Hi, our railway customers want to stop sending people round every traction substation at night to read dials and look for hot joints. I'd like us to build a wheeled inspection robot that patrols alone, finds its way between the equipment, takes ordinary and infrared pictures, and goes back to a dock to charge. Plan on 60 a year.

It has to fit 700 mm gates, turn round in a 1.4 m aisle and pass under cable racks at 1.25 m. The van ramp takes 120 kg. Expect trench covers with 30 mm lips, ramps of 8 degrees, rain, fog and wind up to 20 m/s, so IP55. It should do at least 1 m/s. Keep to 48 V, and budget five hours between charges at 250 W average. The lenses must be at least 0.75 m up. They must look all round without unwinding, and from the ground two metres away to straight overhead. When it stops at the same place again, the picture of a dial 10 m off should come back within 50 mm. Staff walk about in there: it must stop within half a metre from full speed, and the stop button and contact stop need performance level d. A 150 N shove at the top, on level ground, mustn't tip it or break anything. If it dies, one person must be able to push it away. The battery gets changed every few years, at the depot.

Aim for a build cost of about €28,000, with no more than €10,000 for tooling in all. We're a sheet-metal shop with a small machining bay. We can't cut gears, and two fitters will build the lot.

## Design

## Turning in a 1.4 m aisle

I size the drive for the full 120 kg, or 294 N on each wheel. Steered front wheels lose at once: with a 420 mm wheelbase and 30 degrees of lock, the outer corner sweeps a circle of about 2.5 m. So the robot steers by running its two sides at different speeds. Its bumper corner lies 595 mm from the middle, which gives a 1.19 m circle.

Skidding costs torque. With a friction of 0.8 and wheels 258 mm from the centre line, each wheel needs at most 0.8 × 294 N × 210/258 × 0.175 m = 34 N m. A 600 mm wheelbase would stand steadier, but could ask for 41 N m, all of the tyres' grip. The other cases are milder:

- An 8 degree ramp with 4 % rolling resistance takes 9 N m a wheel.
- A 30 mm lip takes 588 N × 98 mm / 2 = 29 N m.

## Four drives between two walls

Each wheel gets a 200 W servo motor with brake and encoder, and a 40:1 reducer. That gives 0.64 × 40 × 0.9 = 23 N m rated, and 60 N m peak for about 3 s. The reducer takes 80 N m at peak and the coupling 90. At 60 rpm, 350 mm tyres give 1.1 m/s.

An in-line drive doesn't fit. Motor, brake and encoder are 136 mm long, and only 128 mm lies between the axle housing and the centre plane. The reducers are therefore right-angled and the motors stand upright.

There is no suspension, only air in the tyres, so on uneven ground two wheels may carry everything. Then 588 N upward and 470 N sideways put 101 N m on the outer bearing. With 35 mm between the bearings' centres, the outer 6204 sees 3.5 kN against a static rating of 6.55 kN. At the hub's keyseat the 20 mm axle sees 88 N m / 642 mm³ = 137 MPa, even if the hub carried nothing. Heat-treated 42CrMo4 takes that once; its fatigue life, with the notches of keyseat and shoulders, is to be worked out before release. The housing is turned from 6061, so that both bearing seats and the seal's seat come from one chucking, and the reducer carries little of the wheel's load.

## A hull without tools

A moulded or cast body would use up the €10,000 before the first robot, so the body is folded 5052 sheet. Floor, raked corners and end walls are one 3 mm strip. Two 4 mm side walls, with milled bores for the axle housings, are welded to it. Shapes keep to flat faces, straight bends and a few rolled curves. Screws from the weather into the hull go into closed-end nuts, have sealing washers, or are sealed with threadlocker.

## Keeping the weight low, and reaching the battery

The 16 kg pack, 48 V and 30 Ah, lies between the front and rear motors with its underside 102 mm above the ground. Taking it out upward would mean removing decks and electronics. Instead it stands on a tray that closes the floor from below. Guides lead a leadless plug into its socket, and two catches hold the tray while its 20 screws are out. The price is a pair of 300 mm service ramps and a jack, which is fair for a job every few years.

Above the pack, an equipment plate carries fuses, contactor, converter and power board under a hatch. Computer, switch and radio sit in the rear box.

## Eyes on a mast, scanner in front

A hexagonal mast, 122 mm across flats, lifts the tilt axis to 908 mm. It is also the cable duct. The laser scanner stands on its own column at the front, where the mast can't block its forward view.

The two camera housings hang either side of the head on one tilt shaft, near their centres of mass. At about 8 kg together, they would have to sit 100 mm off the shaft to use up the drive's 8 N m. Stacking both on one side would load the shaft with a permanent moment.

## Coming back to the same dial

A spur or planetary drive would need a brake to hold against wind. A single-start worm with 4.6 degrees of lead holds by itself. Its backlash of 0.04 mm at a 31.25 mm radius is 13 mm at 10 m. A stepper with a 2:1 belt and the 50:1 worm gives 0.2 × 2 × 50 × 0.4 = 8 N m. A 20 m/s gust on the front of one housing alone needs about 7 N × 0.182 m = 1.3 N m.

We can't cut gears, so worms and wheels are bought as matched sets, and pan and tilt each get the same kind of drive. Dowels bring the pan zero back after the head has been off.

The pan bearings stand only 25 mm apart. A 150 N shove at the lamp, 320 mm higher, loads one with about 2 kN, where it takes 2.9 kN.

The zoom window has a wiper, and each camera housing has a 4 W heater.

## Stopping near people

Stop button, pressure-sensitive bumper edges and wheel encoders go to a bought safety controller. It works two torque-off channels in each wheel driver and two pairs of relays. One pair cuts contactor and brakes, the other cuts the head's drives, so a short in the head's cable can't feed the wheels' stop. The scanner's field permits full speed, but the scanner is no certified safety device.

Spring brakes would lock a dead robot. A small release battery opens them while the main switch is held at "push".

## Cables

The harness runs inside mast and column through grommets. An 18-way slip ring in the pan spindle lets the head turn endlessly. Camera, lamp and wiper leads enter the hollow tilt shaft through a slot, from an arch that leaves slack for the whole tilt.

## Building and servicing it

The fitters break all outer sheet edges, weld and coat the hull, then fit its outside parts and drivers. Axle units are built on the bench and bolted through the walls, followed by drives, equipment plate, battery tray and wheels. Decks, rear box, mast and column come next. The head is built separately and stands on four M8 screws. On the axles and the tilt shaft, tubes and sleeves back the bearings' inner rings, so that no press force passes the balls. A wheel comes off after its cap and one nut.

## Check against the brief

The model that follows lacks the dock and software asked for under Energy, the shorter column asked for under View and the safety scanner asked for under Stopping. It can't be released without them.

**Size.** Met: 616 mm wide for 700, a 1.19 m turning circle for 1.4, and 1.09 m high for 1.25 at the worst tilt, about 28 degrees up.

**Mass.** Met by estimate at 91 of 120 kg; to be weighed.

**Speed, ramps, lips.** Speed is met at 1.1 m/s. The ramp's torque is within the drives' rating, the lip's only within their peak; grip on wet covers is to be tested. So is the motors' heating in a turn on the spot: at 91 kg it takes 25 N m a wheel, just over the rating, and a half turn at the 0.1 m/s allowed there lasts 8 s. The lowest point is 87 mm up.

**Energy.** Met with a new pack: 48 × 30 / 250 = 5.8 h. Five hours remain until it has lost 13 % of its capacity; whether that takes the few years between changes is to be asked of its maker. The 250 W is an estimate. The robot charges through contacts on its rear wall. The dock, and the software that steers patrols and backs the robot in with its scanner and sonars facing forward, aren't in the model yet and are to be worked out.

**View.** Missed in two sectors: with the head turned some 15 to 50 degrees to either side of straight ahead, the scanner hides the ground from one of the cameras, and the robot must turn. A shorter column must bring the scanner below their view; its height, and a new place for beacon and microphone, are to be worked out. Elsewhere it is met. The lenses, asked for at 750 mm or more, are 932 mm up when level and 864 mm at 30 degrees down, where their axis meets the ground 1.6 m from the mast. Tilt reaches 90 degrees up, and pan is endless.

**Aim.** To be tested. Backlash takes 13 of the 50 mm, and the worm's end play of up to 0.03 mm another 10. The remaining 27 are only 0.15 degrees of the robot's heading, and sway on the tyres is unknown, so software that re-aims by the picture is to be worked out.

**Wind and IP55.** Drive torque is met. Tipping the robot sideways takes 893 N × 0.258 m = 230 N m; even a solid wall of its length and height would catch only 240 Pa × 1.2 × 1.21 m² × 0.55 m = 190. Sealing is to be tested. The column isn't tight, and drains under its front plate, so the microphone and all plugs in it must be specified to IP55.

**Stopping.** To be tested. The spring brakes alone would take 160 mm, 55 of them in the 0.05 s before they grip, so they give 5.8 m/s². With the centre of gravity at an estimated 0.37 m, 9.81 × 0.21 / 0.37 = 5.6 m/s² already lifts the rear wheels on the level, and an 8 degree ramp adds to that. The brakes' torque is fixed in the bought motors, so above 0.1 m/s the drivers first slow the robot at 2 m/s², also down the ramp and watched by the safety controller: 0.06 + 1.1² / (2 × 2) = 0.36 m, with just over a quarter of the half metre in hand. The delays of scanner, controllers and bus must fit into that, 0.12 s at full speed. If the drivers fail, the brakes still close alone; whether the feet under the bumpers then catch it on the ramp is to be tested. Full speed must depend on an outdoor safety scanner of performance level d, low on the front; its place among the sonars is to be worked out, and its price comes on top. Performance level d is to be validated for button and edges.

**The shove.** Tipping is to be tested, because the margin is thin: 150 N × 1.09 m = 164 N m against 893 N × 0.21 m = 188 N m, with the weight midway between the axles. A centre of gravity 27 mm off the middle would use it up, and the robot would land on a safety edge at 27 degrees. So two feet of 12 mm bar under each bumper catch it at 19 degrees. There the weight's lever is 0.36 m, and 320 N m stand against the shove's 170. A foot that carries the whole weight alone sees 893 N × 138 mm / 960 mm³ = 128 MPa, which 6061 takes. Its rear screw, 98 mm behind the floor's bend, then pulls on the 3 mm floor with 893 N × 138 × 98 / (98² + 38²) = 1.1 kN, which may dent it; that and a hard landing are to be tested. Of the feet's 88 mm above the ground, an 8 degree ramp takes 40 and a lip 30. They would touch on ramps steeper than 18 degrees, so those at the van and in the depot must be flatter. A shove that twists the head puts some 40 N m on the pan worm, three times its drive's peak, and one at the lamp puts 28 N m on the tilt worm; both are to be tested.

**Pushing by hand.** Provided for; the effort is to be tested. Let go on an 8 degree ramp with open brakes, it would roll off with 893 N × (0.139 − 0.04) = 88 N. So the main switch springs back from "push" to off, and the brakes open only while a hand holds it. The switch is 0.44 m up: one has to stoop to it and push at the column with the other hand, which is to be tested too.

**Cost.** Not costed. Before release, parts and the two fitters' hours must be set against the €28,000, and dies for the camera tube's and the mast's profiles against the €10,000. Folded sheet, two like head drives and bought gear sets serve it.

design.py (build123d, millimetres) builds the pieces and their assembly, and ends with product, the parts list, where each made piece names the folder of its shop programs. Its other words: bodies: what moves as one, the first standing still; joins: how the copies of a body hold; joints: a tree, each at 0 in the pose drawn; couples: gears, screws, belts and cables; rolls: how it runs on the floor; cables: drawn only; order: each copy with the way it comes from, and how far; show: about six seconds of the product at work; along: threaded on before the wire is fixed; bends: pressed aside as the other moves; yearly: how many are made in a year; spec: the ratings, loads, sizes and flows of such a product; drives: what moves each axis; tools: tool points with their payload. Part 1 of 5:

FILE: design.py
"""Four-wheel substation inspection robot: skid-steer chassis, laser scanner on a front column, pan-tilt head with zoom and thermal cameras."""

from collections import defaultdict
from contextlib import contextmanager
from math import acos, asin, atan2, ceil, cos, degrees, hypot, pi, radians, sin, tan

from build123d import *


# ---------------------------------------------------------------- sizes: x forward, y to the left, z up
PAN, TILT = -92, 12
CLEAR = {2.5: 2.9, 3: 3.4, 4: 4.5, 5: 5.5, 6: 6.6, 8: 9}  # ISO 273 clearance holes
CLINCH_HOLE = {3: 4.2, 4: 5.4, 5: 6.4, 6: 8.7}  # self-clinching nuts and standoffs
CLINCH_SHANK, BLIND_NUT = 0.9, {4: (6.4, 10, 7), 5: (8, 10, 7), 6: (11, 13, 8)}  # diameter, height and depth of thread over the sheet
LEAF, SKIN, SHEET, FRAME_T, PLATE = 0.5, 2, 3, 4, 5
BEND_R = {LEAF: 2, SKIN: 2, SHEET: 4, FRAME_T: 5, PLATE: 6.5}
LEAD_IN, PLAY, PILOT_PLAY, TIGHT, SNUG = 0.5, 0.04, 0.15, 0.03, 0.02
BEARING_FIT, SHAFT_FIT = 0.01, 0.005  # K7 in aluminium, k5 on shafts
THICK_GASKET, THICK_GAP = 2, 1.6  # EPDM of 40 Shore A, free and squeezed
CORD, GROOVE_W, GROOVE_DEPTH = 2, 2.7, 1.5  # O-rings between faces that are bolted metal to metal: squeezed 25 %, groove filled 78 %
DOWEL, SMALL_DOWEL, PRESSED, SLIDING = (6, 20), (4, 10), -0.01, 0.02  # ISO 2338, and what their reamed holes have over their size
DOWEL_FLOAT = 2  # the second dowel of a pair enters a slot that is so much longer than wide
PANEL_THREAD, PANEL_HOLE = 22, 22.5  # IEC 60947-5-1 panel cut-out
PANEL_GASKET, PANEL_RECESS = (PANEL_THREAD, 27, 1), (28, 0.8)  # each fitting comes with its gasket, which lies in a recess under its bezel
DUCT_D, EDGE_LEAD_D, GLAND_D, GLAND_L, SEAL_WASHER_T = 40, 10, 12, 15, {5: 1, 6: 1, 12: 1.5}
WASHER_T, BREATHER_L, DRAIN_L, GLAND_NUT_T, DRAIN_WAY = 1, 12, 11, 6, 3
FOAM, FOAM_GAP, FOAM_STOP = 3, 2, (4.3, 6)  # closed-cell EPDM sponge, free and squeezed, and the spacers that set its gap

# Chassis
HALF_L, HALF_W, FLOOR_Z, RAKE, RIM_W = 400, 210, 100, 35, 30
DECK_Z = 420
TOP_Z = DECK_Z - SKIN
PLATE_Z = TOP_Z - FRAME_T
WALL_Y = HALF_W - FRAME_T
TOP_SCREW_X, TOP_SCREW_Y, END_SCREW_AT = (-350, -220, -90, 20, 190, 340), 190, (381, 65)
HATCH_X, HATCH_W, HATCH_LAND, HATCH_T = (72, 218), 182, (12, 16), 3
SONAR_Y, SONAR_Z = (-122, 0, 122), 345
SOCKET_X, SOCKET_Z, SOCKET_SQ, SOCKET_PITCH, SOCKET_D = (-50, -2, 46), 360, 35, 27, 22
CHARGE_Z, CHARGE_W, CHARGE_H, CHARGE_T, CONTACT_Y, CONTACT_W, CONTACT_H, CONTACT_PITCH = 270, 200, 64, 12, 42, 68, 40, 40
CONTACT_BED, POST_D, POST_FLANGE, POST_PROUD, SPRING_WASHER, TERMINAL = 2, 10, (14, 2), 0.1, (5.3, 11, 1.2), (12, 12)  # the terminal: its barrel's offset and height
TYPE_PLATE, TYPE_PLATE_AT, RIVET_D, RIVET_INSET = (76, 64, 1), (124, 250), 3, 5
SIDE_BOX_Z, SIDE_BOX_SQ, SIDE_BOX_H, SIDE_BOX_R, SIDE_BOX_PITCH, SIDE_BOX_SINK = 340, 92, 44, 6, 74, (7.6, 4)
SIDE_BOX_WALL, SIDE_BOX_POST, RESERVE, RESERVE_PITCH = 3, 12, (54, 58, 31), 66

# Decks and raised cover
DECK_L, DECK_W, SKIRT_ANGLE, SKIRT_DROP = 408, 220, 54, 22
REAR_DECK_END, FRONT_DECK_END, UPSTAND_H, UPSTAND_W = 70, 220, 16, 380
REAR_SKIRT_X, FRONT_SKIRT_X, END_SKIRT_Y, SKIRT_SCREW_DROP, TAB_W, TAB_L = (-362, -10), (246, 368), 175, 12, 30, 23
HUMP_X, HUMP_W, HUMP_Z, HUMP_ANGLE, HUMP_GAP, HUMP_SCREW_X, HUMP_SCREW_Z = (84, 205), 198, 460, 45, 3, 138, 412
STOP_AT, KEY_AT, START_AT = (308, -118), (296, -160), (357, -160)

# Rear box
BOX_X, BOX_W, BOX_CORNER = (-397, -101), 185, 38
LID_X, LID_W, LID_CORNER, LID_Z, LID_ANGLE, LID_DROP, LID_NOTCH = (-400, -98), 198, 44, 594, 48, 20, 57
LID_SCREW_X, LID_SCREW_DROP, FRAME_W = (-335, -119), 12, 16
LID_FOAM, LID_GAP, LID_BAND = 5, 3.3, 10  # soft sponge, 20 kPa at a quarter; the lid squeezes it by 26 to 34 %
DRIP_X, DRIP_H, LID_RIB_X, LID_RIB, LID_RIB_L = -97, 18, (-120, -354), 30, 326
FRAME_Z = LID_Z - SKIN - LID_GAP
BOX_DUCT_X, AIR_WINDOWS = -140, (((-325, -200), (-130, 50)), ((-325, -150), (112, 168)), ((-325, -150), (-168, -142)))
FAN_AT, FAN_SQ, FAN_T, FAN_PITCH, FAN_D = (-148, -84), 60, 25, 50, 56
BLOCK_W, BLOCK_D, BLOCK_H, WHIP_OUT, BLOCK_SCREW_Z, COAX_Z = 44, 46, 66, 31, (10, 56), 30
CORNER_BLOCK_Z, REAR_BLOCK_Z = 431, 500
WHIP_THREAD_L, COAX_ROOM, COAX_HOLE = 18, (40, 16, (18, 46)), 16  # an SMA plug passes the hole's grommet

# Mast and column
MAST_X, MAST_AF, MAST_WALL, MAST_TOP, MAST_FLANGE_D, MAST_FLANGE_T, MAST_BASE_T = -34, 122, 2.5, 730, 142, 12, 10
MAST_BOLT_R, MAST_DOWEL_R, MAST_MOUTH_D, SEAT_BOLT_R, BEAM_W, BEAM_L, BEAM_T = 33, 45, 84, 51, 120, 350, 12
COLUMN_X, COLUMN_W, COLUMN_TOP, COLUMN_BACK_TOP, RETURN_W = (262, 385), 84, 690, 860, 28
COLUMN_MID = 322
RIB_X, RIB, SCANNER_FOOT_AT = 260, (8, 30), (360, 62)
FACE_SCREW_Y, FACE_SCREW_Z, SHELF_SCREW_X, SHELF_SCREW_Z = 68, (434, 668), (333, 365), 611
BEACON_Z, MICROPHONE_Z = 567, 500
SCANNER_H, SCANNER_NOSE, SCANNER_AXIS, SCANNER_SCREW_Y, SCANNER_SCREW_Z = 198, 440, 356, 66, (748, 835)

# Bumpers and mudguards
BUMPER_Z, BUMPER_H, BUMPER_W, BUMPER_NOSE, BUMPER_TIP, CARRIER_T, EDGE_T = 175, 23, 308, (523, 128), 477, 7, 24
BUMPER_SCREW_Y, BUMPER_SCREW_Z, EDGE_LEAD_Z, EARTH_AT = (-160, -60, 60, 160), 148, 154, (150, 330)
BUMPER_FOOT_X, BUMPER_FOOT_Y, BUMPER_FOOT, BUMPER_FOOT_SCREW_X = (250, 500), 110, (40, 12), (264, 324)  # the foot: its width and thickness
GUARD_TOP, GUARD_FLAT, GUARD_R, GUARD_ANGLE, GUARD_OUT, GUARD_SHORT, GUARD_LIP, VALLEY_R, VALLEY_TAIL = 186, 72, 73, 55, 292, 50, 20, 18, 4

# Wheel corner: z runs outward along the axle from the robot's centre plane, x points up
AXLE_X, TYRE_R, TREAD_MID, TYRE_W, TREAD_BLOCKS = 210, 175, 258, 74, 44
LIP_R, WINDOW_R, BEAD_R, RIM_FACE, SPOKES, EYE_R, EYE_Z, HUB_D, HUB_BOLT_R = 122, 109, 102, 294, 5, 48, 274, 40, 36
SPOKE_ANGLE = {1: 36, -1: 22}
CAP_D, CAP_TOP = 48, 308
CAP_BORE, CAP_RING_D, CAP_RING_Z = 40.2, 37, 285  # the cap slides over an O-ring, which it squeezes by 20 %
HOUSING_IN, HOUSING_OUT, HOUSING_D, NOSE_D, SERVO_BOLT_R, SERVO_PILOT = 128, 240, 84, 56, 35, 50  # 60 mm servo face
INNER_FLANGE_T, OUTER_FLANGE_T, REDUCER_FLANGE_T = 8, 12, 20
AXLE_D, AXLE_BEARING_D, AXLE_BEARING_W, AXLE_BEARING_Z, COLLAR_D, AXLE_SEAL_D = 20, 47, 14, (184, 219), 25, 40  # 6204
HUB_Z, HUB_SEAT_D, HUB_SEAT_T, HUB_KEY_Z, HUB_KEY_L = (246, 284), 36, 4, 264.5, 32
COUPLING_Z, COUPLING_D, STUB_D, STUB_KEY_Z, STUB_KEY_L = (134, 180), 34, 16, (145, 168.5), 20
PINCH_Y, PINCH_Z, PINCH_WINDOW = 12, (141, 151, 163, 173), (40, 10)  # the coupling's clamp screws, and the housing's window for the key
INPUT_Z, MOTOR_FACE, MOTOR_KEY_Z, SERVO_SQ, MOTOR_L, BRAKE_L, ENCODER_L, WHEEL_RATIO = 47, 76, -18, 60, 70, 38, 28, 40

# Battery bay
BAY, BAY_LAP, BAY_SCREWS = 180, 22, 5  # half the floor's opening, the tray's overlap, steps between the screws along a side
BATTERY, PAD_T, CUSHION_T, CUSHION_GAP, CHOCK, CHOCK_PITCH = (290, 260, 200), 4, 12, 8, (30, 40, 10), 190
BAY_Z = FLOOR_Z - THICK_GAP
BATTERY_Z = BAY_Z + PAD_T
BRIDGE_L, BRIDGE_W = 230, 140
BRIDGE_Z = BATTERY_Z + BATTERY[2] + CUSHION_GAP + SKIN
CHOCK_Y = (BATTERY[1] + CHOCK[1]) / 2 + 1
GUIDE_X, GUIDE_IN, GUIDE_OUT, GUIDE_STRAIGHT, GUIDE_H = 135, BATTERY[0] / 2 + 1, BAY - 1, 32, 100
PLUG_AT, PLUG, SOCKET_LEAD_IN = (15, 50), (40, 20, 28), 2  # the pack's one plug is off centre: turned the wrong way, it meets the equipment plate and the tray stays 14 short
CATCH_X, CATCH_REACH, CATCH_W, CATCH_SPACER = 214, 26, 20, 5

# Equipment plate and electrics
RACK_X, RACK_W, RACK_Z, RACK_LIP, LUG_X, LUG_Y, LUG = (-64, 178), 176, 319, 18, (-40, 156), 170, (20, 46, 8)
SERVICE_X = 128  # the row of wearing parts, under the hatch
DRIVER_Z, BREATHER_AT, DRAIN_AT = 200, (-150, 330), (-163, -60)
POWER_BOARD, POWER_BOARD_AT, BOARD_T, BOARD_INSET, STANDOFF_H, HEADER_H = (84, 130), (SERVICE_X, -98), 1.6, 5, 10, 9
POWER_PLUGS = {"in": (0, 57), **{name: (-33, 42 - 16 * k) for k, name in enumerate(("controller", "scanner", "computer", "switch", "radio", "fan"))},
               "safety": (34, 41), "contactor": (34, 16), "left brakes": (34, -4), "right brakes": (34, -26), "release": (33, -46), "head": (14, -58), "reserve": (-14, -58)}
UNITS = {  # length, width, height, pitch of the two or four fixing holes
    "Servo driver": (130, 110, 36, (142, 80)), "Motion controller": (84, 100, 26, (96, 0)), "Converter": (64, 74, 32, (76, 0)), "Inertial unit": (36, 36, 22, (48, 0)),
    "Contactor": (64, 44, 40, (76, 0)), "Fuse block": (64, 26, 26, (76, 0)), "Charge guard": (40, 36, 22, (52, 0)), "Safety controller": (84, 60, 30, (96, 0)), "Battery socket": (64, 36, 22, (76, 0)),
    "Computer": (170, 170, 62, (182, 120)), "Network switch": (80, 104, 30, (92, 0)), "Radio": (80, 80, 34, (92, 0))}
EAR_T, EAR_L = 3, 12

# Head: the origin is where the pan and tilt axes cross
TILT_Z = 908
SEAT_Z, SEAT_T, FOOT_SQ, FOOT_T, FOOT_BOLT, NECK_D, NECK_TOP = MAST_TOP - TILT_Z, 12, 146, 13, 58, 134, -125
FOOT_Z = SEAT_Z + SEAT_T
WELL_Z, SEAT_MOUTH_D, FOOT_RING_D, FOOT_DOWEL_AT, FOOT_DOWEL_DEPTH = FOOT_Z + 5, 70, 78, (66, 25), 9.5
HEAD_W, HEAD_D, HEAD_BOTTOM, HEAD_TOP, HEAD_CHAMFER, HEAD_CREASE, HEAD_LEAN = 96, 66, -122, 50, 14, (-6, 26), 18
CHEEK_IN, CHEEK_ROUND, COLLAR_OUT, CHEEK_COLLAR_D, REBATE = 86, 4, 102, 60, 5
COVER_W = 2 * (CHEEK_IN + REBATE) - 0.6
TAPE_T, TAPE_GAP, STRIP_W, HEAD_DRAIN_AT = 2, 1.3, 10, (-37, -70)
ROOF_T, ROOF_W, ROOF_CHAMFER, COVER_SHORT, HEAD_CAP_W = 2, 35, 1.5, 2.5, 40  # the cap's eaves, and how far under the head's top the covers end
CHEEK_SCREW_X, CHEEK_SCREW_Z, CAP_SCREW_X, COVER_SCREW_Y = 20, -88, 12, 78
HEAD_FLOOR_T, LUG_T, LUG_W, HEAD_CAP_T, CHEEK_DOWEL_X, CHEEK_DOWEL_DEPTH = 10, 7, 60, 15, 36, 5.5
FLOOR_TOP = HEAD_BOTTOM + HEAD_FLOOR_T
SHAFT_D, SHAFT_BORE, SHOULDER_D, RING_D, RING_W, SEAL_D, SEAL_W = 30, 16, 34, 42, 7, 40, 5  # 6806 bearings
TILT_SHIM, WORM_SHIM = 0.8, 0.3  # nominal; chosen on assembly for an end play under 0.03
PAN_RING_Z, PAN_HOUSING_D, PAN_PILOT_D, PAN_BOLT_R, PAN_SEAL_D, SPINDLE_BOLT_R = (-151, -126), 75, 50, 31, 90, 24
SPINDLE_TOP, SLIP_PITCH, ROTOR_D, ROTOR_AF, FORK_Z = -88, 22.5, 7.8, 6, -81
JOURNAL_D, JOURNAL_Y, SHAFT_END, LOCKNUT_T, CABLE_WINDOW, WHEEL_SEAT_D = 25, (103, 120), 135, 7, (48, 13), 31
SLEEVE_D, CLAMP_D, CLAMP_SCREW_AT = 28, 48, (-7, 19)
TILT_RANGE, OVERRUN, STOP_R, STOP_Y, STOP_DEPTH = (-30, 90), 3, 27, 79, 7  # the hard stops lie just beyond the controller's range
SENSOR_R, SENSOR, SENSOR_PITCH = 28.5, (7, 14, 10.5), 8
SENSOR_GAP, SENSOR_TAB, TILT_SENSOR_Z = 1.5, (12, 16), 3  # the tilt's sensor faces its wheel, and switches about 2 degrees before the lower limit
THIN_KEY, THIN_KEY_DEPTH = (6, 4, 12), 2.5  # DIN 6885-3
HEAD_BOARD, HEAD_BOARD_Z, CARRIER_X, HEAD_STANDOFF_H, LEG_Y = (116, 66), -40, -36, 6, 34
HEAD_PLUGS = {"thermal": (-31, 27), "slip ring": (-8, 27), "supply": (-14, 19), "zoom": (15, 27), "lamp": (28, 27), "wiper": (39, 27), "pan": (-53, 0), "tilt": (53, 0), "pan home": (-20, -28), "tilt home": (53, 17)}

# Worm drive, the same for pan and tilt: the worm lies along x, its wheel toward -y, the mounting face below
MODULE, TEETH, CENTRES, BACKLASH, WHEEL_W, WHEEL_HUB, WHEEL_RECESS, MAGNET_R = 1.25, 50, 39, 0.04, 12, 13, 3, 26.5  # the backlash is 0.07 degrees at the wheel
WHEEL_PD, FLANK = MODULE * TEETH, tan(radians(20))
WORM_PD, WORM_LEAD = 2 * CENTRES - WHEEL_PD, pi * MODULE
WORM_L, WORM_NECK_D, WORM_JOURNAL_D, WORM_END, WORM_RING_D, WORM_RING_W, WORM_RING_X = 26, 11, 8, 57, 19, 6, (-27, 30)  # 698 bearings
WORM_BLOCK_X, WORM_BLOCK_Y, WORM_BLOCK_TOP, WORM_BOLT_X, WORM_BOLT_Y = (-30, 36), (-12, 26), 11.5, (-20, 16), 19
GREASE_ROOM, GREASE_R, GREASE_RELIEF = (20, 11, 9.8), 4.5, 3  # the room: half its length, its depth behind the worm's axis, half its height
MESH_HOLE, MESH_SINK = 5.8, (11, 6)  # the block slides 0.4 each way to set the backlash
STEPPER_AT, STEPPER_SQ, STEPPER_L, STEPPER_FLANGE, STEPPER_PITCH, STEPPER_PILOT, STEPPER_SHAFT = (8, 40), 56.4, 41, 5, 47.14, 38.1, 6.35  # NEMA 23
PULLEY_TEETH, BELT_PITCH, BELT_W, PULLEY_X = (16, 32), 2, 6, 42.5

# Camera housing: the origin lies on the tilt axis, x looks out through the window
HOUSING_Y, CROWN_R, CROWN_Z, WAIST_Z, KEEL_W, KEEL_Z = 182, 76, 18, -17, 47, -52
TUBE_L, TUBE_INSET, TUBE_WALL, TUBE_PAD, RIB_W, SHIELD_T, SHIELD_ARC, SHIELD_SCREW_X = 115, 3, 2.5, 6, 22, 1.5, 174, 100
CAP_GASKET, CAP_GAP, END_CAP_T, VISOR, VISOR_ANGLE, VISOR_WALL = 2, 1.5, 12.5, 3, 7, 5
CAP_BACK = TUBE_L + CAP_GAP
CAP_FACE, END_SINK = CAP_BACK + END_CAP_T, (7.5, 4.4)
SPIGOT_D, SPIGOT_SINK = 7, 2  # each cap stands on four spigots, metal to metal
SPIGOT_H = SPIGOT_SINK + CAP_GAP
PORTS = [(side * y, z) for y, z in ((59, 47), (52, -30)) for side in (-1, 1)]
LENS_Z, PANE_D, PANE_T, THROAT_D, GERMANIUM_D, APERTURE_D, RETAINER_D = 24, 93, 4.5, 82, 58, 50, 62
HUB_FLANGE_D, HUB_BOSS_D, HUB_SCREWS = 62, 38, (44, 18)
TRAY_Z, TRAY_L, TRAY_W, TRAY_DEPTH, TRAY_EAR_Y, TRAY_SCREW_Y, TRAY_SCREW_Z, CAMERA_SCREW_X = -8, 130, 58, (32, 12), 44, 38, (-20, -34), (20, 60)
HEATER, HEATER_X, DESICCANT, REAR_CAP_WALL = (40, 30, 3), 90, (60, 40, 8), 3
WIPER_AT, WIPER_PARK, WIPER_SHAFT, WIPER_GAP, WIPER_T, WIPER_HUB_L, WIPER_W = (-58, -5), -11, 4, 1.5, 8, 18, 6
WIPER_CASE, WIPER_CASE_T, WIPER_MOTOR_AT, WIPER_MOTOR, WIPER_SCREW_AT = ((-7.5, 15), (-8, 36)), 10, (5, 19), (16, 34), ((10, 2), (-3, 31))
WIPER_BUSH, WIPER_CORD, WIPER_RING_SEAT = 8, 1.5, (12, 1.15)
WIPER_SET_ANGLE = -60  # from the arm: parked, the set screw points over the lowest part of the visor
BLADE_X, BLADE_L, BLADE_Z, LIP_PRESS, LEAF_ANGLE, LEAF_FREE, LEAF_PITCH = 56, 60, (3, 7), 0.3, 5, 3, 6  # the leaf is bent 3 degrees further than it sits: 1.4 N on the glass
LAMP_D, LAMP_X, LAMP_Z, LAMP_FOOT_X, LAMP_FOOT_W = 62, (-48, 88), 132, (-18, 56), 20
LAMP_HOLE, LAMP_PEG_D, LAMP_PEG_X, LAMP_SCREW_X = 12, 10, (0, 34), (-12, 48)

SUB, X, Y, Z = Mode.SUBTRACT, Vector(1, 0, 0), Vector(0, 1, 0), Vector(0, 0, 1)
FROM_BASE, FROM_TOP = (Align.CENTER, Align.CENTER, Align.MIN), (Align.CENTER, Align.CENTER, Align.MAX)


# ---------------------------------------------------------------- features
def level(z):
    return Plane.XY.offset(z)


def across(x):
    """The plane at x whose sketch axes are y and z."""
    return Plane.YZ.offset(x)


def flank(y):
    """The plane at y whose sketch axes are x and z; it faces -y."""
    return Plane.XZ.offset(-y)


def spot(at, normal, x_dir=None):
    """A place on a face: z points out of it."""
    normal = Vector(normal)
    return Plane(at, x_dir=x_dir or (X if abs(normal.X) < 1e-6 else Y if abs(normal.Y) < 1e-6 else Z), z_dir=normal).location


def ring(radius, count, z, start=45, normal=Z):
    return [spot((radius * cos(a), radius * sin(a), z), normal) for a in (radians(start + 360 * k / count) for k in range(count))]


def round_the_edge(frame, x, y, along_x, along_y):
    """Places round a rectangle of these half sizes, with so many even steps along each side."""
    return [frame * Pos(x * (2 * i / along_x - 1), y * (2 * j / along_y - 1)) for i in range(along_x + 1) for j in range(along_y + 1) if i in (0, along_x) or j in (0, along_y)]


def mirrored(half):
    """A closed outline, counter-clockwise, from its half at +y, given from front to back."""
    return half + [(x, -y) for x, y in reversed(half)]


def inset(points, by):
    """An outline whose edges are moved inward by one size, or by one size each."""
    by = by if isinstance(by, list) else [by] * len(points)
    corners = []
    for k, p in enumerate(points):
        a, b = (Vector(p) - Vector(points[k - 1])).normalized(), (Vector(points[(k + 1) % len(points)]) - Vector(p)).normalized()
        corner = Vector(p) + (b * by[k - 1] - a * by[k]) / a.cross(b).Z
        corners.append((corner.X, corner.Y))
    return corners


def prism(plane, points, depth, radius=0, mode=Mode.ADD):
    with BuildSketch(plane) as outline:
        Polygon(*points, align=None)
        if radius:
            fillet(outline.vertices(), radius)
    extrude(outline.sketch, depth, dir=plane.z_dir, mode=mode)


def block(x, y, z, radius=0, mode=Mode.ADD):
    """A box between two values of each axis; a single value stands for minus to plus."""
    (x0, x1), (y0, y1), (z0, z1) = (sorted(v) if isinstance(v, tuple) else (-v, v) for v in (x, y, z))
    prism(level(z0), [(x0, y0), (x1, y0), (x1, y1), (x0, y1)], z1 - z0, radius, mode)


def boss(places, d, height, mode=Mode.ADD):
    with Locations(*places):
        Cylinder(d / 2, height, align=FROM_BASE, mode=mode)


def holes(places, d, depth, sink=0):
    """Holes that go in from each place; sink: the diameter of a 90 degree countersink."""
    with Locations(*places):
        Cylinder(d / 2, depth, align=FROM_TOP, mode=SUB)
        if sink:
            Cone(d / 2, sink / 2, (sink - d) / 2, align=FROM_TOP, mode=SUB)


def screw_holes(places, size, depth=30, sunk=False):
    holes(places, CLEAR[size], depth, 2.24 * size if sunk else 0)


def dowel_holes(places, dowel, fit, depth):
    holes(places, dowel[0] + fit, depth)


def dowel_seats(places, dowel, depth):
    """A round hole and a slot that points at it: they locate and clock a piece, whatever the error in the dowels' pitch."""
    first, second = places
    dowel_holes([first], dowel, SLIDING, depth)
    slot(Plane(second.position, x_dir=second.position - first.position, z_dir=-Plane(second).z_dir), dowel[0] + SLIDING + DOWEL_FLOAT, dowel[0] + SLIDING, depth)


def turned(steps, at=Plane.XZ, mode=Mode.ADD):
    """A body of revolution from the corners of its half section: (diameter, z), or (diameter, z, chamfer)."""
    corners, points = [Vector(s[0] / 2, s[1]) for s in steps], []
    for k, step in enumerate(steps):
        cut = [corners[k] + (corners[j] - corners[k]).normalized() * step[2] for j in (k - 1, (k + 1) % len(steps))] if len(step) > 2 else [corners[k]]
        points += [(p.X, p.Y) for p in cut]
    with BuildSketch(at) as half:
        Polygon(*points, align=None)
    revolve(half.sketch, Axis(at.origin, at.y_dir), mode=mode)


def sleeve(bore, d, z0, z1, lead=0, mode=Mode.ADD):
    edge = (lead,) if lead else ()
    turned([(bore, z0, *edge * bool(bore)), (d, z0, *edge), (d, z1, *edge), (bore, z1, *edge * bool(bore))], mode=mode)


def slot(plane, length, width, depth, mode=SUB):
    """A round-ended slot along the plane's x, from the plane outward."""
    with BuildSketch(plane) as outline:
        SlotOverall(length, width)
    extrude(outline.sketch, depth, dir=plane.z_dir, mode=mode)


def key_plane(radius, z):
    """The floor of a keyseat on the +x side of a shaft along z."""
    return Plane((radius, 0, z), x_dir=Z, z_dir=X)


def keyseat(radius, z, length, width):
    """DIN 6885, P9 in the shaft."""
    slot(key_plane(radius, z), length, width - SNUG, 5)


def keyway(reach, width, z):
    """DIN 6885, D10 in the hub."""
    block((0, reach), (width + PLAY) / 2, z, mode=SUB)


def setback(t, angle=90):
    """From the outside corner of a bend to where its radius begins."""
    return (BEND_R[t] + t) * tan(radians(abs(angle)) / 2)


def turn_plane(plane, at, heading, angle, t, radius=None):
    """The start of a bend, its axis, and the plane of the flap beyond it. The sheet lies between 0 and t above its plane; a positive angle folds up."""
    radius = radius or BEND_R[t]
    way = plane.x_dir * cos(radians(heading)) + plane.y_dir * sin(radians(heading))
    start = Plane(plane.from_local_coords(Vector(at)), x_dir=way, z_dir=plane.z_dir)
    pivot = t + radius if angle > 0 else -radius
    beyond = Plane(start.location * Pos(0, 0, pivot) * Rot(0, -angle, 0) * Pos(0, 0, -pivot))
    return start, Axis(start.origin + start.z_dir * pivot, start.y_dir * (-1 if angle > 0 else 1)), beyond


def fold(plane, at, heading, width, angle, t, flap, radius=None):
    """Folds a flap at an edge of a sheet. flap: its length, or its outline with x away from the bend. Gives the flap's plane."""
    start, axis, beyond = turn_plane(plane, at, heading, angle, t, radius)
    with BuildSketch(Plane(start.origin + start.z_dir * (t / 2), x_dir=start.y_dir, z_dir=start.x_dir)) as edge:
        Rectangle(width, t)
    revolve(edge.sketch, axis, abs(angle))
    prism(beyond, flap if isinstance(flap, list) else [(0, -width / 2), (flap, -width / 2), (flap, width / 2), (0, width / 2)], t)
    return beyond


def edge_of(points, k):
    """Middle, outward heading and length of an outline's edge."""
    a, b = Vector(points[k]), Vector(points[(k + 1) % len(points)])
    return (a + b) / 2, degrees(atan2(b.Y - a.Y, b.X - a.X)) - 90, (b - a).length


def pan_of(plane, points, t, angle, slants):
    """A sheet with a flange on each edge that has a slant length. The flanges meet with a gap of 0.3, which is TIG-welded and dressed; the beads aren't drawn"""
    back, count = setback(t, angle), len(points)
    relief = t / 2 if count > 4 else 0.2
    flat = inset(points, [back if s else 0 for s in slants])
    prism(plane, flat, t)
    for k, slant in enumerate(slants):
        if slant:
            at, heading, width = edge_of(flat, k)
            mitres = [tan(radians(abs((edge_of(flat, j)[1] - heading + 180) % 360 - 180)) / 2) if slants[j] else 0 for j in (k - 1, (k + 1) % count)]
            left, right = ([(0, width / 2 - relief), *((u, width / 2 + mitre * (BEND_R[t] * sin(radians(abs(angle))) + u * cos(radians(angle))) - 0.2) for u in (t, slant - back))] for mitre in mitres)
            fold(plane, at, heading, width - 2 * relief, angle, t, [(u, -v) for u, v in left] + right[::-1])


def skirt_spot(edge, outward, along, z, angle, drop):
    """A place on a sloping skirt, so far below the top. edge: the distance of the top's edge along outward."""
    a = radians(angle)
    return spot(outward * (edge + drop / tan(a)) + along + Z * (z - drop), outward * sin(a) + Z * cos(a))


def skirt_tab(top, place, angle, length, reach=TAB_L):
    """The tab of a frame plate, whose upper face is at top, under a skirt screw."""
    normal = Plane(place).z_dir
    outward = Vector(normal.X, normal.Y).normalized()
    under = place.position - normal * SKIN
    corner = under - outward * ((top - under.Z) / tan(radians(angle)))
    root, heading = corner - outward * setback(FRAME_T, angle), degrees(atan2(outward.Y, outward.X))
    ear = Plane((root.X, root.Y, top - FRAME_T), x_dir=outward, z_dir=Z)
    prism(ear, mirrored([(0, TAB_W / 2), (-reach, TAB_W / 2)]), FRAME_T)
    fold(level(top - FRAME_T), (root.X, root.Y), heading, TAB_W, -angle, FRAME_T, length - setback(FRAME_T, angle))


# ---------------------------------------------------------------- outlines, frames and screw patterns (a screw's place is where its head bears)
SIDES = (1, -1)
BOX_OUTLINE = mirrored([(BOX_X[1], BOX_W), (BOX_X[0] + BOX_CORNER, BOX_W), (BOX_X[0], BOX_W - BOX_CORNER)])
LID_OUTLINE = mirrored([(LID_X[1], LID_W), (LID_X[0] + LID_CORNER, LID_W), (LID_X[0], LID_W - LID_CORNER)])
BUMPER_OUTLINE = mirrored([BUMPER_NOSE, (BUMPER_TIP, BUMPER_W), (450, BUMPER_W), (428, 245), (HALF_L + setback(SHEET), 200)])
CORNERS = {(end, side): spot((end * AXLE_X, 0, TYRE_R), Y * side, Z) for end in SIDES for side in SIDES}
ENDS = [Rot(0, 0, 0), Rot(0, 0, 180)]
STAND = Pos(MAST_X, 0, TILT_Z)
HEAD = STAND * Rot(0, 0, PAN)
CRADLE = HEAD * Rot(0, -TILT, 0)
PAN_DRIVE = Pos(0, CENTRES, FLOOR_TOP + WHEEL_HUB)
TILT_DRIVE = spot((0, WHEEL_HUB - CHEEK_IN, -CENTRES), Y)
CHARGE = spot((-HALF_L, 0, CHARGE_Z), -X)

TOP_SCREWS = [spot((x, s * TOP_SCREW_Y, TOP_Z), Z) for x in TOP_SCREW_X for s in SIDES]
TOP_END_SCREWS = [spot((e * END_SCREW_AT[0], s * END_SCREW_AT[1], TOP_Z), Z) for e in SIDES for s in SIDES]
HATCH_SCREWS = round_the_edge(Pos(sum(HATCH_X) / 2, 0, TOP_Z + THICK_GAP + HATCH_T), (HATCH_X[1] - HATCH_X[0] - HATCH_LAND[0]) / 2, HATCH_W - HATCH_LAND[1] / 2, 2, 5)
BATTERY_TRAY_SCREWS = round_the_edge(spot((0, 0, BAY_Z - SHEET), -Z), BAY + BAY_LAP / 2, BAY + BAY_LAP / 2, BAY_SCREWS, BAY_SCREWS)
REAR_SKIRT_SCREWS, FRONT_SKIRT_SCREWS = ([skirt_spot(DECK_W, Y * s, X * x, DECK_Z, SKIRT_ANGLE, SKIRT_SCREW_DROP) for s in SIDES for x in xs]
                                         + [skirt_spot(DECK_L, X * end, Y * s * END_SKIRT_Y, DECK_Z, SKIRT_ANGLE, SKIRT_SCREW_DROP) for s in SIDES] for xs, end in ((REAR_SKIRT_X, -1), (FRONT_SKIRT_X, 1)))
HUMP_SCREWS = [skirt_spot(HUMP_W, Y * s, X * HUMP_SCREW_X, HUMP_Z, HUMP_ANGLE, HUMP_Z - HUMP_SCREW_Z) for s in SIDES]
LID_SCREWS = [skirt_spot(LID_W, Y * s, X * x, LID_Z, LID_ANGLE, LID_SCREW_DROP) for s in SIDES for x in LID_SCREW_X]
MAST_SCREWS = [Pos(MAST_X, 0) * p for p in ring(MAST_BOLT_R, 4, DECK_Z + MAST_BASE_T)]
MAST_DOWELS = [Pos(MAST_X, 0) * p for p in ring(MAST_DOWEL_R, 2, DECK_Z + MAST_BASE_T, 90)]
BASE_SEATS = ring(MAST_DOWEL_R, 2, 0, 90, -Z)
BOX_SCREWS = [spot((x, s * 156, DECK_Z + SKIN), Z) for x in (-340, -135) for s in SIDES]
COLUMN_SCREWS = [spot((COLUMN_MID + e * 36, s * 48, DECK_Z + PLATE), Z) for e in SIDES for s in SIDES]
FACE_SCREWS = [spot((COLUMN_X[1], s * FACE_SCREW_Y, z), X) for z in FACE_SCREW_Z for s in SIDES]
SHELF_SCREWS = [spot((x, s * COLUMN_W, SHELF_SCREW_Z), Y * s) for s in SIDES for x in SHELF_SCREW_X]
SCANNER_SCREWS = [spot((COLUMN_X[0], s * SCANNER_SCREW_Y, z), -X) for z in SCANNER_SCREW_Z for s in SIDES]
SCANNER_FOOT_SCREWS = [spot((SCANNER_FOOT_AT[0], s * SCANNER_FOOT_AT[1], COLUMN_TOP - SHEET), -Z) for s in SIDES]
BUMPER_SCREWS = [spot((HALF_L + SHEET, y, BUMPER_SCREW_Z), X) for y in BUMPER_SCREW_Y]
EDGE_LEAD = spot((HALF_L - SHEET, 0, EDGE_LEAD_Z), -X)
EARTH_STUD = spot((-HALF_L, *EARTH_AT), X)
BREATHER, DRAIN = spot((-HALF_L, *BREATHER_AT), -X), spot((*DRAIN_AT, BAY_Z - SHEET), -Z)
TYPE_PLATE_PLACE = spot((HALF_L, *TYPE_PLATE_AT), X)
RIVETS = round_the_edge(Pos(0, 0, TYPE_PLATE[2]), TYPE_PLATE[0] / 2 - RIVET_INSET, TYPE_PLATE[1] / 2 - RIVET_INSET, 1, 1)
SIDE_BOX = spot((0, HALF_W, SIDE_BOX_Z), Y)
SIDE_BOX_SCREWS, RESERVE_SCREWS = ring(SIDE_BOX_PITCH / 2 ** 0.5, 4, SIDE_BOX_H - SIDE_BOX_SINK[1]), ring(RESERVE_PITCH / 2, 2, EAR_T, 0)
SIDE_BOX_NUTS = [SIDE_BOX * Pos(p.position.X, p.position.Y) for p in SIDE_BOX_SCREWS + RESERVE_SCREWS]
CATCH = spot((CATCH_X, 0, FLOOR_Z - CATCH_SPACER - FRAME_T), -Z)
BUMPER_FEET = [end * Pos(0, s * BUMPER_FOOT_Y, FLOOR_Z) for end in ENDS for s in SIDES]
BUMPER_FOOT_SCREWS = [spot((x, 0, -BUMPER_FOOT[1]), -Z) for x in BUMPER_FOOT_SCREW_X]
FEET_SCREWS = [at * p for at in BUMPER_FEET for p in BUMPER_FOOT_SCREWS]
LIP_SPOTS = [spot(at + Z * (BUMPER_Z - 15), Vector(-cos(radians(h)), -sin(radians(h))), Z) for at, h, _ in (edge_of(inset(BUMPER_OUTLINE, SHEET), k) for k in (0, -2, -1))]
EDGE_SCREWS = LIP_SPOTS[:2] + [Pos(0, s * 85) * LIP_SPOTS[2] for s in SIDES]
SONARS = [spot((HALF_L, y, SONAR_Z), X) for y in SONAR_Y]
SOCKETS = [spot((x, -HALF_W, SOCKET_Z), -Y) for x in SOCKET_X]
SOCKET_SCREWS = ring(SOCKET_PITCH / 2 ** 0.5, 4, SHEET)
BUTTONS = [spot((*at, DECK_Z), Z) for at in (STOP_AT, KEY_AT, START_AT)]
FITTINGS = [spot((COLUMN_X[1], 0, z), X) for z in (BEACON_Z, MICROPHONE_Z)]
CHARGE_SCREWS = [spot((s * (CHARGE_W / 2 - 10), e * (CHARGE_H / 2 - 10), CHARGE_T), Z) for s in SIDES for e in SIDES]
CONTACTS = [Pos(s * CONTACT_Y, 0, CHARGE_T - CONTACT_BED) for s in SIDES]
CONTACT_SCREWS = [spot((s * CONTACT_PITCH / 2, 0, PLATE), Z) for s in SIDES]
POST_END = PLATE + CHARGE_T - CONTACT_BED + POST_PROUD + POST_FLANGE[1]
TERMINALS = [CHARGE * contact * screw * spot((0, 0, -POST_END), -Z, X * -side) for contact, screw, side in zip(CONTACTS, CONTACT_SCREWS, SIDES)]
BLOCKS = [Plane(at + Z * z, x_dir=Vector(cos(radians(h)), sin(radians(h))), z_dir=Z).location
          for (at, h, _), z in ((edge_of(BOX_OUTLINE, k), z) for k, z in ((1, CORNER_BLOCK_Z), (3, CORNER_BLOCK_Z), (2, REAR_BLOCK_Z)))]
BLOCK_SCREWS, COAX = [spot((-SKIN, 0, z), -X) for z in BLOCK_SCREW_Z], spot((-SKIN, 0, COAX_Z), -X)
REDUCER_BOLTS, HOUSING_SCREWS = ring(SERVO_BOLT_R, 4, HALF_W), ring(SERVO_BOLT_R + 1, 2, HALF_W, 0)
MOTOR = spot((MOTOR_FACE, 0, INPUT_Z), X, Z)
MOTOR_SCREWS, HUB_BOLTS = ring(SERVO_BOLT_R, 4, 7), ring(HUB_BOLT_R, 4, EYE_Z + 6)
CHOCKS = [Pos(e * CHOCK_PITCH / 2, s * CHOCK_Y, BAY_Z) for e in SIDES for s in SIDES]
GUIDES = [end * Pos(0, 0, BAY_Z) * at for end in ENDS for at in (Pos(), *(Pos(e * GUIDE_X, 0) * Rot(0, 0, 90) for e in SIDES))]
BRIDGE_SCREWS = [p * Pos(0, 0, CHOCK[2] + SKIN) for p in CHOCKS]
RACK_SCREWS = [Pos(x, s * LUG_Y, RACK_Z) * Rot(0, 0, 90 - 90 * s) for s in SIDES for x in LUG_X]
WALL_UNITS = [("Servo driver", spot((0, s * WALL_Y, DRIVER_Z), Y * -s, X * s)) for s in SIDES]  # the walls are their heat sinks
HATCH_UNITS = [(name, Pos(SERVICE_X, y, RACK_Z)) for name, y in (("Charge guard", -12), ("Fuse block", 22), ("Contactor", 61), ("Converter", 125))]  # screwed from above, like the power board
BAY_UNITS = [(name, Pos(20, y, RACK_Z)) for name, y in (("Safety controller", 112), ("Inertial unit", 5), ("Motion controller", -80))]  # screwed from below, through the floor's opening
BATTERY_SOCKET = Pos(*PLUG_AT, RACK_Z - SHEET - EAR_T)  # its ears lie under the plate, which takes the plug's push
BOX_UNITS = [("Computer", Pos(-276, -52, DECK_Z + SKIN)), ("Network switch", Pos(-200, 96, DECK_Z + SKIN)), ("Radio", Pos(-315, 96, DECK_Z + SKIN))]
POWER_BOARD_PLACE = Pos(*POWER_BOARD_AT, RACK_Z - SHEET + STANDOFF_H)
FAN = Pos(*FAN_AT, DECK_Z + SKIN)
FAN_SCREWS = ring(FAN_PITCH / 2 ** 0.5, 4, FAN_T)
DUCTS = {"mast": spot((MAST_X, 0, DECK_Z + MAST_BASE_T), Z), "box": spot((BOX_DUCT_X, 0, DECK_Z + SKIN), Z), "column": spot((COLUMN_MID, 0, DECK_Z + PLATE), Z)}

SEAT_SCREWS = ring(SEAT_BOLT_R, 4, SEAT_Z + SEAT_T, 0)
FOOT_SCREWS = ring(FOOT_BOLT * 2 ** 0.5, 4, SEAT_Z, normal=-Z)
SPINDLE_SCREWS = ring(SPINDLE_BOLT_R, 4, FOOT_Z, normal=-Z)
SEAT_DOWELS, FOOT_DOWELS = ring(SEAT_BOLT_R, 2, FOOT_Z), [spot((e * FOOT_DOWEL_AT[0], FOOT_DOWEL_AT[1], FOOT_Z), Z) for e in SIDES]
SPINDLE_DOWEL = spot((SPINDLE_BOLT_R, 0, FOOT_Z), -Z)
CHEEK_DOWELS = {s: [spot((x, s * CHEEK_IN, z), Y * s) for x, z in (*((e * CHEEK_DOWEL_X, HEAD_BOTTOM + HEAD_FLOOR_T / 2) for e in SIDES), (0, HEAD_TOP - HEAD_CAP_T / 2))] for s in SIDES}
STOP_ANGLE = (TILT_RANGE[1] - TILT_RANGE[0]) / 2 + OVERRUN + degrees(asin(DOWEL[0] / STOP_R))
STOP_PINS = [Rot(0, e * STOP_ANGLE, 0) * spot((0, CHEEK_IN, STOP_R), -Y) for e in SIDES]
STRIKER = Rot(0, 0, sum(TILT_RANGE) / 2) * spot((0, -SHOULDER_D / 2, STOP_Y), -Y)  # in the tilt shaft; it stands upright in the middle of the range
MAGNETS = {axis: Rot(0, 0, angle) * Pos(-MAGNET_R, 0, WHEEL_W / 2) for axis, angle in (("pan", 0), ("tilt", TILT_RANGE[0]))}  # the tilt's home is its lower limit, so it is always sought downward
PAN_SCREWS = ring(PAN_BOLT_R, 4, FLOOR_TOP)
SLIP_SCREWS = ring(SLIP_PITCH / 2, 2, SPINDLE_TOP + 2.5, 90)
CHEEK_SCREWS = {s: [spot((e * x, s * HEAD_W, z), Y * s) for x, z in ((CHEEK_SCREW_X, CHEEK_SCREW_Z), (CAP_SCREW_X, HEAD_TOP - HEAD_CAP_T / 2)) for e in SIDES] for s in SIDES}
HEAD_SHOULDER = HEAD_D - (HEAD_CREASE[1] - HEAD_CREASE[0]) * tan(radians(HEAD_LEAN))
HEAD_FRONT = [(HEAD_D - HEAD_CHAMFER, HEAD_BOTTOM), (HEAD_D, HEAD_BOTTOM + HEAD_CHAMFER), (HEAD_D, HEAD_CREASE[0]), (HEAD_SHOULDER, HEAD_CREASE[1]), (HEAD_SHOULDER - HEAD_TOP + HEAD_CREASE[1], HEAD_TOP)]
HEAD_OUTLINE = HEAD_FRONT + [(-x, z) for x, z in reversed(HEAD_FRONT)]
COVER_SCREWS = [spot((x + run, s * COVER_SCREW_Y, z - up * run), X + Z * up) for (x, z), up, run in ((HEAD_FRONT[0], -1, 3.5), (HEAD_FRONT[-1], 1, 7)) for s in SIDES]
HEAD_DRAIN = spot((*HEAD_DRAIN_AT, HEAD_BOTTOM), -Z)
WORM_BOLTS = [spot((x, WORM_BOLT_Y, MESH_SINK[1] - WHEEL_HUB - HEAD_FLOOR_T), -Z) for x in WORM_BOLT_X]
PLATE_FACE = WORM_BLOCK_X[1] + PLATE
PLATE_SCREWS = [spot((PLATE_FACE, WORM_BOLT_Y, z), X) for z in (-7, 5)]
STEPPER = spot((WORM_BLOCK_X[1], *STEPPER_AT), X)
STEPPER_SCREWS = ring(STEPPER_PITCH / 2 ** 0.5, 4, PLATE)
CARRIER_SCREWS = [spot((CARRIER_X - 9, s * LEG_Y, FLOOR_TOP + SKIN), Z) for s in SIDES]
HEAD_BOARD_PLACE = spot((CARRIER_X - HEAD_STANDOFF_H, 0, HEAD_BOARD_Z), -X, -Y)
TILT_SENSOR_Y = TILT_DRIVE.position.Y + WHEEL_W / 2 + SENSOR_GAP + SENSOR[2]
HOME_SENSORS = [spot((-SENSOR_R, 0, FORK_Z), -Z), spot((-MAGNET_R, TILT_SENSOR_Y, TILT_SENSOR_Z), -Y)]
SENSOR_SCREWS = [spot((0, s * SENSOR_PITCH / 2, -SKIN), -Z) for s in SIDES]

TUBE_SIDE = CROWN_R - TUBE_INSET
HUB_FACE = HOUSING_Y - TUBE_SIDE
HUB_FLANGE_SCREWS = [spot((e * HUB_SCREWS[0] / 2, s * HUB_SCREWS[1] / 2, JOURNAL_Y[0]), -Z) for e in SIDES for s in SIDES]
HUB_IN_TUBE = spot((0, HOUSING_Y, 0), -Y)
END_SCREWS = [spot((CAP_FACE - END_SINK[1], y, z), X) for y, z in PORTS]
CLAMP_SCREW = spot((*CLAMP_SCREW_AT, (SHAFT_END - JOURNAL_Y[1]) / 2), -X)
SHIELD_SCREWS = [spot((e * SHIELD_SCREW_X, 0, CROWN_Z + CROWN_R), Z) for e in SIDES]
CROWN = spot((0, 0, CROWN_Z + CROWN_R), Z)
LAMP_SEAT = LAMP_Z - LAMP_D / 2
LAMP_HOLES, LAMP_SCREWS = ([Pos(x, 0, z) for x in LAMP_SCREW_X] for z in (CROWN_Z + CROWN_R, LAMP_SEAT))
LAMP_SET_SCREWS = [spot((x, -LAMP_FOOT_W / 2, LAMP_SEAT - 3.5), -Y) for x in LAMP_PEG_X]
SPIGOTS = [spot((TUBE_L - SPIGOT_SINK, y, z), X) for y, z in PORTS]
TRAY_SCREWS = [spot((CAP_BACK - SKIN, s * TRAY_SCREW_Y, z), -X) for s in SIDES for z in TRAY_SCREW_Z]
CAMERA_SCREWS = [spot((x, 0, TRAY_Z - SKIN), -Z) for x in CAMERA_SCREW_X]
HEATER_PLACE, DESICCANT_PLACE = spot((HEATER_X, 0, TRAY_Z - SKIN), -Z), spot((CAP_FACE - REAR_CAP_WALL, 0, LENS_Z), -X)
WINDOW = spot((CAP_FACE, 0, LENS_Z), X)
WIPER_SEAT = spot((CAP_BACK, *WIPER_AT), X)
WIPER = WIPER_SEAT * Pos(0, 0, END_CAP_T) * Rot(0, 0, WIPER_PARK)
WIPER_SCREWS = [spot((*at, -WIPER_CASE_T), -Z) for at in WIPER_SCREW_AT]
WIPER_SET_SCREW = Rot(0, 0, WIPER_SET_ANGLE) * spot((7, 0, WIPER_GAP + WIPER_T / 2), X)

LEAF_SCREWS = [Pos(x + e * LEAF_PITCH / 2, 0, z + LEAF) for x, z in ((WIPER_HUB_L - 7, WIPER_GAP + WIPER_T), (BLADE_X, BLADE_Z[1])) for e in SIDES]


def within(frame, places):
    return [frame * p for p in places]


def behind(places, depth):
    """The same places seen from the other side of a wall."""
    return [p * Pos(0, 0, -depth) * Rot(180, 0, 0) for p in places]


def unit_thread(name):
    """As large as the sheet under the unit is thick."""
    return 4 if name in dict(WALL_UNITS + BOX_UNITS) else 3


def unit_screws(name):
    x, y = UNITS[name][3]
    return [spot((e * x / 2, v, EAR_T), Z) for e in SIDES for v in ((y / 2, -y / 2) if y else (0,))]


def board_screws(size):
    return [spot((e * (size[0] / 2 - BOARD_INSET), s * (size[1] / 2 - BOARD_INSET), BOARD_T), Z) for e in SIDES for s in SIDES]


def guard_planes():
    """The planes of a mudguard's top and of its two legs, about its axle, with y outward from the wall."""
    top = Plane((0, (GUARD_OUT - HALF_W + setback(SKIN)) / 2, GUARD_TOP - SKIN))
    return top, *(turn_plane(top, (e * GUARD_FLAT, 0), 90 - e * 90, -GUARD_ANGLE, SKIN, GUARD_R)[2] for e in SIDES)


def guard_screws(legs):
    """legs: the lengths of the legs toward +x and -x."""
    top, *planes = guard_planes()
    points = [top.origin + top.z_dir * (SKIN - 12)] + [p.origin + p.x_dir * (leg / 2) + p.z_dir * (SKIN - 12) for p, leg in zip(planes, legs)]
    return [spot((p.X, SKIN, p.Z), Y) for p in points]


GUARD_LONG = (AXLE_X - GUARD_FLAT - (GUARD_R + SKIN + VALLEY_R) * sin(radians(GUARD_ANGLE))) / cos(radians(GUARD_ANGLE))  # down to the valley between the wheels
GUARD_REAR = GUARD_LONG - VALLEY_TAIL - 0.5  # it meets the front guard's tail
GUARDS = {(end, side): (Pos(end * AXLE_X, side * HALF_W, TYRE_R) * Rot(0, 0, 90 - 90 * side), (GUARD_REAR, GUARD_REAR) if end < 0 else (GUARD_SHORT, GUARD_LONG)[::side]) for end in SIDES for side in SIDES}
BOX_FLOOR_SCREWS = [p for name, at in BOX_UNITS for p in within(at, unit_screws(name))] + [FAN * p * Pos(0, 0, EAR_T - FAN_T) for p in FAN_SCREWS]


# ---------------------------------------------------------------- chassis
def make_hull():
    """Floor, raked corners, both end walls and their top flanges in one strip."""
    rake, square = setback(SHEET, 45), setback(SHEET)
    wall = PLATE_Z - FLOOR_Z - RAKE - rake - square
    with BuildPart() as hull:
        block(HALF_L - RAKE - rake, WALL_Y, (FLOOR_Z, FLOOR_Z + SHEET))
        for end in SIDES:
            slope = fold(level(FLOOR_Z), (end * (HALF_L - RAKE - rake), 0), 90 - 90 * end, 2 * WALL_Y, 45, SHEET, RAKE * 2 ** 0.5 - 2 * rake)
            upright = fold(slope, (RAKE * 2 ** 0.5 - 2 * rake, 0), 0, 2 * WALL_Y, 45, SHEET, mirrored([(wall, WALL_Y - 5), (wall - 5, WALL_Y), (0, WALL_Y)]))
            fold(upright, (wall, 0), 0, 2 * (HALF_W - RIM_W - 0.5), 90, SHEET, RIM_W - square)
        holes(SONARS, PANEL_HOLE, SHEET)
        for end in ENDS:
            holes(within(end, BUMPER_SCREWS), CLINCH_HOLE[6], 2 * SHEET)
            holes([end * EDGE_LEAD], GLAND_D + 0.5, SHEET)
            holes([end * CATCH], CLINCH_HOLE[6], 20)
        holes([BREATHER], GLAND_D + 0.5, SHEET)
        holes(FEET_SCREWS, CLINCH_HOLE[6], 20)
        holes(within(TYPE_PLATE_PLACE, RIVETS), RIVET_D + 0.1, TYPE_PLATE[2] + SHEET)
        block(BAY, BAY, (FLOOR_Z, FLOOR_Z + SHEET), 8, SUB)
        holes(BATTERY_TRAY_SCREWS + TOP_END_SCREWS, CLINCH_HOLE[5], 10)
        boss([EARTH_STUD], 5, SHEET, SUB)
        prism(Plane(CHARGE).offset(-SHEET), mirrored([(78, 14), (-78, 14)]), SHEET, 6, SUB)  # for the charging studs
        holes(within(CHARGE, CHARGE_SCREWS), CLINCH_HOLE[4], 20)
    return hull.part


def side_wall(side):
    face, height = Plane((0, side * HALF_W, 0), x_dir=X * side, z_dir=Y * -side), PLATE_Z - setback(FRAME_T)
    half = [(HALF_L - RAKE, FLOOR_Z), (HALF_L, FLOOR_Z + RAKE), (HALF_L, height)]
    with BuildPart() as wall:
        prism(face, half + [(-x, z) for x, z in reversed(half)], FRAME_T)
        fold(face, (0, height), 90, 2 * HALF_L, 90, FRAME_T, RIM_W - setback(FRAME_T))
        holes([p for p in TOP_SCREWS if p.position.Y * side > 0], CLINCH_HOLE[5], 12)
        for end in SIDES:
            corner, (guard, legs) = CORNERS[end, side], GUARDS[end, side]
            holes([corner * Pos(0, 0, HALF_W)], NOSE_D, FRAME_T)
            boss([corner * Pos(0, 0, WALL_Y)], NOSE_D + 2 * GROOVE_W, GROOVE_DEPTH, SUB)  # for the axle housing's O-ring
            screw_holes(within(corner, REDUCER_BOLTS), 5)
            screw_holes(within(corner, HOUSING_SCREWS), 6)
            holes(within(guard, guard_screws(legs)), CLINCH_HOLE[5], 10)
        holes(within(WALL_UNITS[side < 0][1], unit_screws("Servo driver")), 4, EAR_T + FRAME_T)
        if side < 0:
            holes(SOCKETS, PANEL_HOLE, FRAME_T)
            holes([p for socket in SOCKETS for p in within(socket, SOCKET_SCREWS)], 3, 10)
        else:
            holes(SIDE_BOX_NUTS, CLINCH_HOLE[4], FRAME_T)
            holes([SIDE_BOX], EDGE_LEAD_D, FRAME_T)
    return wall.part


def make_left_wall():
    return side_wall(1)


def make_right_wall():
    return side_wall(-1)


def make_type_plate():
    with BuildPart() as plate:
        block(TYPE_PLATE[0] / 2, TYPE_PLATE[1] / 2, (0, TYPE_PLATE[2]), 3)
        holes(RIVETS, RIVET_D + 0.1, TYPE_PLATE[2])
    return plate.part


def side_box_room(z0, z1):
    """The hollow between the side box's walls and its four corner posts."""
    with BuildSketch(level(z0)) as room:
        Rectangle(SIDE_BOX_SQ - 2 * SIDE_BOX_WALL, SIDE_BOX_SQ - 2 * SIDE_BOX_WALL)
        with GridLocations(SIDE_BOX_PITCH + SIDE_BOX_POST, SIDE_BOX_PITCH + SIDE_BOX_POST, 2, 2):
            RectangleRounded(2 * SIDE_BOX_POST, 2 * SIDE_BOX_POST, SIDE_BOX_POST / 2, mode=SUB)
    extrude(room.sketch, z1 - z0, mode=SUB)


def make_side_box():
    """On the left wall, between the wheels. It covers the release battery; steel sleeves, which are glued in, take its screws' force."""
    seats = [p * Pos(0, 0, SIDE_BOX_SINK[1]) for p in SIDE_BOX_SCREWS]
    with BuildPart() as box:
        block(SIDE_BOX_SQ / 2, SIDE_BOX_SQ / 2, (FOAM_GAP, SIDE_BOX_H), SIDE_BOX_R)
        fillet(box.faces().sort_by(Axis.Z)[-1].edges(), 2)
        side_box_room(0, SIDE_BOX_H - SIDE_BOX_WALL)
        holes(seats, *SIDE_BOX_SINK)
        holes(seats, FOAM_STOP[1] + 0.3, SIDE_BOX_H)
    return box.part


def make_side_gasket():
    with BuildPart() as gasket:
        block(SIDE_BOX_SQ / 2, SIDE_BOX_SQ / 2, (0, FOAM), SIDE_BOX_R)
        side_box_room(0, FOAM)
        holes(SIDE_BOX_SCREWS, FOAM_STOP[1], SIDE_BOX_H)
    return gasket.part


def beam_windows():
    return [((MAST_X - 30, MAST_X + 30), (side * 58, side * 158)) for side in SIDES]


def hatch_opening(z):
    block((HATCH_X[0] + HATCH_LAND[0], HATCH_X[1] - HATCH_LAND[0]), HATCH_W - HATCH_LAND[1], (z, z + FRAME_T), 12, SUB)


def make_top_plate():
    """Carries mast, column and rear box under the blue decks."""
    with BuildPart() as plate:
        block(HALF_L - 3, HALF_W, (PLATE_Z, TOP_Z), 4)
        for place in REAR_SKIRT_SCREWS + FRONT_SKIRT_SCREWS:
            skirt_tab(TOP_Z, place, SKIRT_ANGLE, TAB_L)
        for place in HUMP_SCREWS:
            skirt_tab(TOP_Z, place, HUMP_ANGLE, TAB_L - 2, TAB_W)
        hatch_opening(PLATE_Z)
        holes(HATCH_SCREWS, 4, 10)
        for side in SIDES:
            block((276, 377), (side * 98, side * 179), (PLATE_Z, TOP_Z), 10, SUB)  # room for the buttons; the left one saves weight
        for x, y in (*AIR_WINDOWS, *beam_windows(), ((34, 62), 168)):
            block(x, y, (PLATE_Z, TOP_Z), 12, SUB)
        holes(DUCTS.values(), DUCT_D, 30)
        holes([FAN], FAN_D, 30)
        screw_holes(MAST_DOWELS, DOWEL[0])
        screw_holes(TOP_SCREWS + TOP_END_SCREWS, 5, FRAME_T, sunk=True)
        screw_holes(MAST_SCREWS, 8)
        holes(REAR_SKIRT_SCREWS + FRONT_SKIRT_SCREWS + HUMP_SCREWS, CLINCH_HOLE[5], SKIN + FRAME_T + 1)
        holes(BOX_SCREWS + COLUMN_SCREWS, CLINCH_HOLE[5], 20)
        holes(BOX_FLOOR_SCREWS, 4, 20)
    return plate.part


def make_hatch():
    """Under the raised cover: the way to fuses and plugs."""
    with BuildPart() as hatch:
        block(HATCH_X, HATCH_W, (TOP_Z + THICK_GAP, TOP_Z + THICK_GAP + HATCH_T), 6)
        screw_holes(HATCH_SCREWS, 4)
    return hatch.part


def make_hatch_gasket():
    with BuildPart() as gasket:
        block(HATCH_X, HATCH_W, (TOP_Z, TOP_Z + THICK_GASKET), 6)
        hatch_opening(TOP_Z)
        screw_holes(HATCH_SCREWS, 4)
    return gasket.part


def make_mast_beam():
    """Cross member under the mast."""
    with BuildPart() as beam:
        block((MAST_X - BEAM_W / 2, MAST_X + BEAM_W / 2), BEAM_L / 2, (PLATE_Z - BEAM_T, PLATE_Z), 6)
        for x, y in beam_windows():
            block(x, y, (PLATE_Z - BEAM_T, PLATE_Z), 12, SUB)
        holes([DUCTS["mast"]], DUCT_D, 40)
        holes(MAST_SCREWS, 8, 40)
        dowel_holes(MAST_DOWELS, DOWEL, PRESSED, 40)
    return beam.part
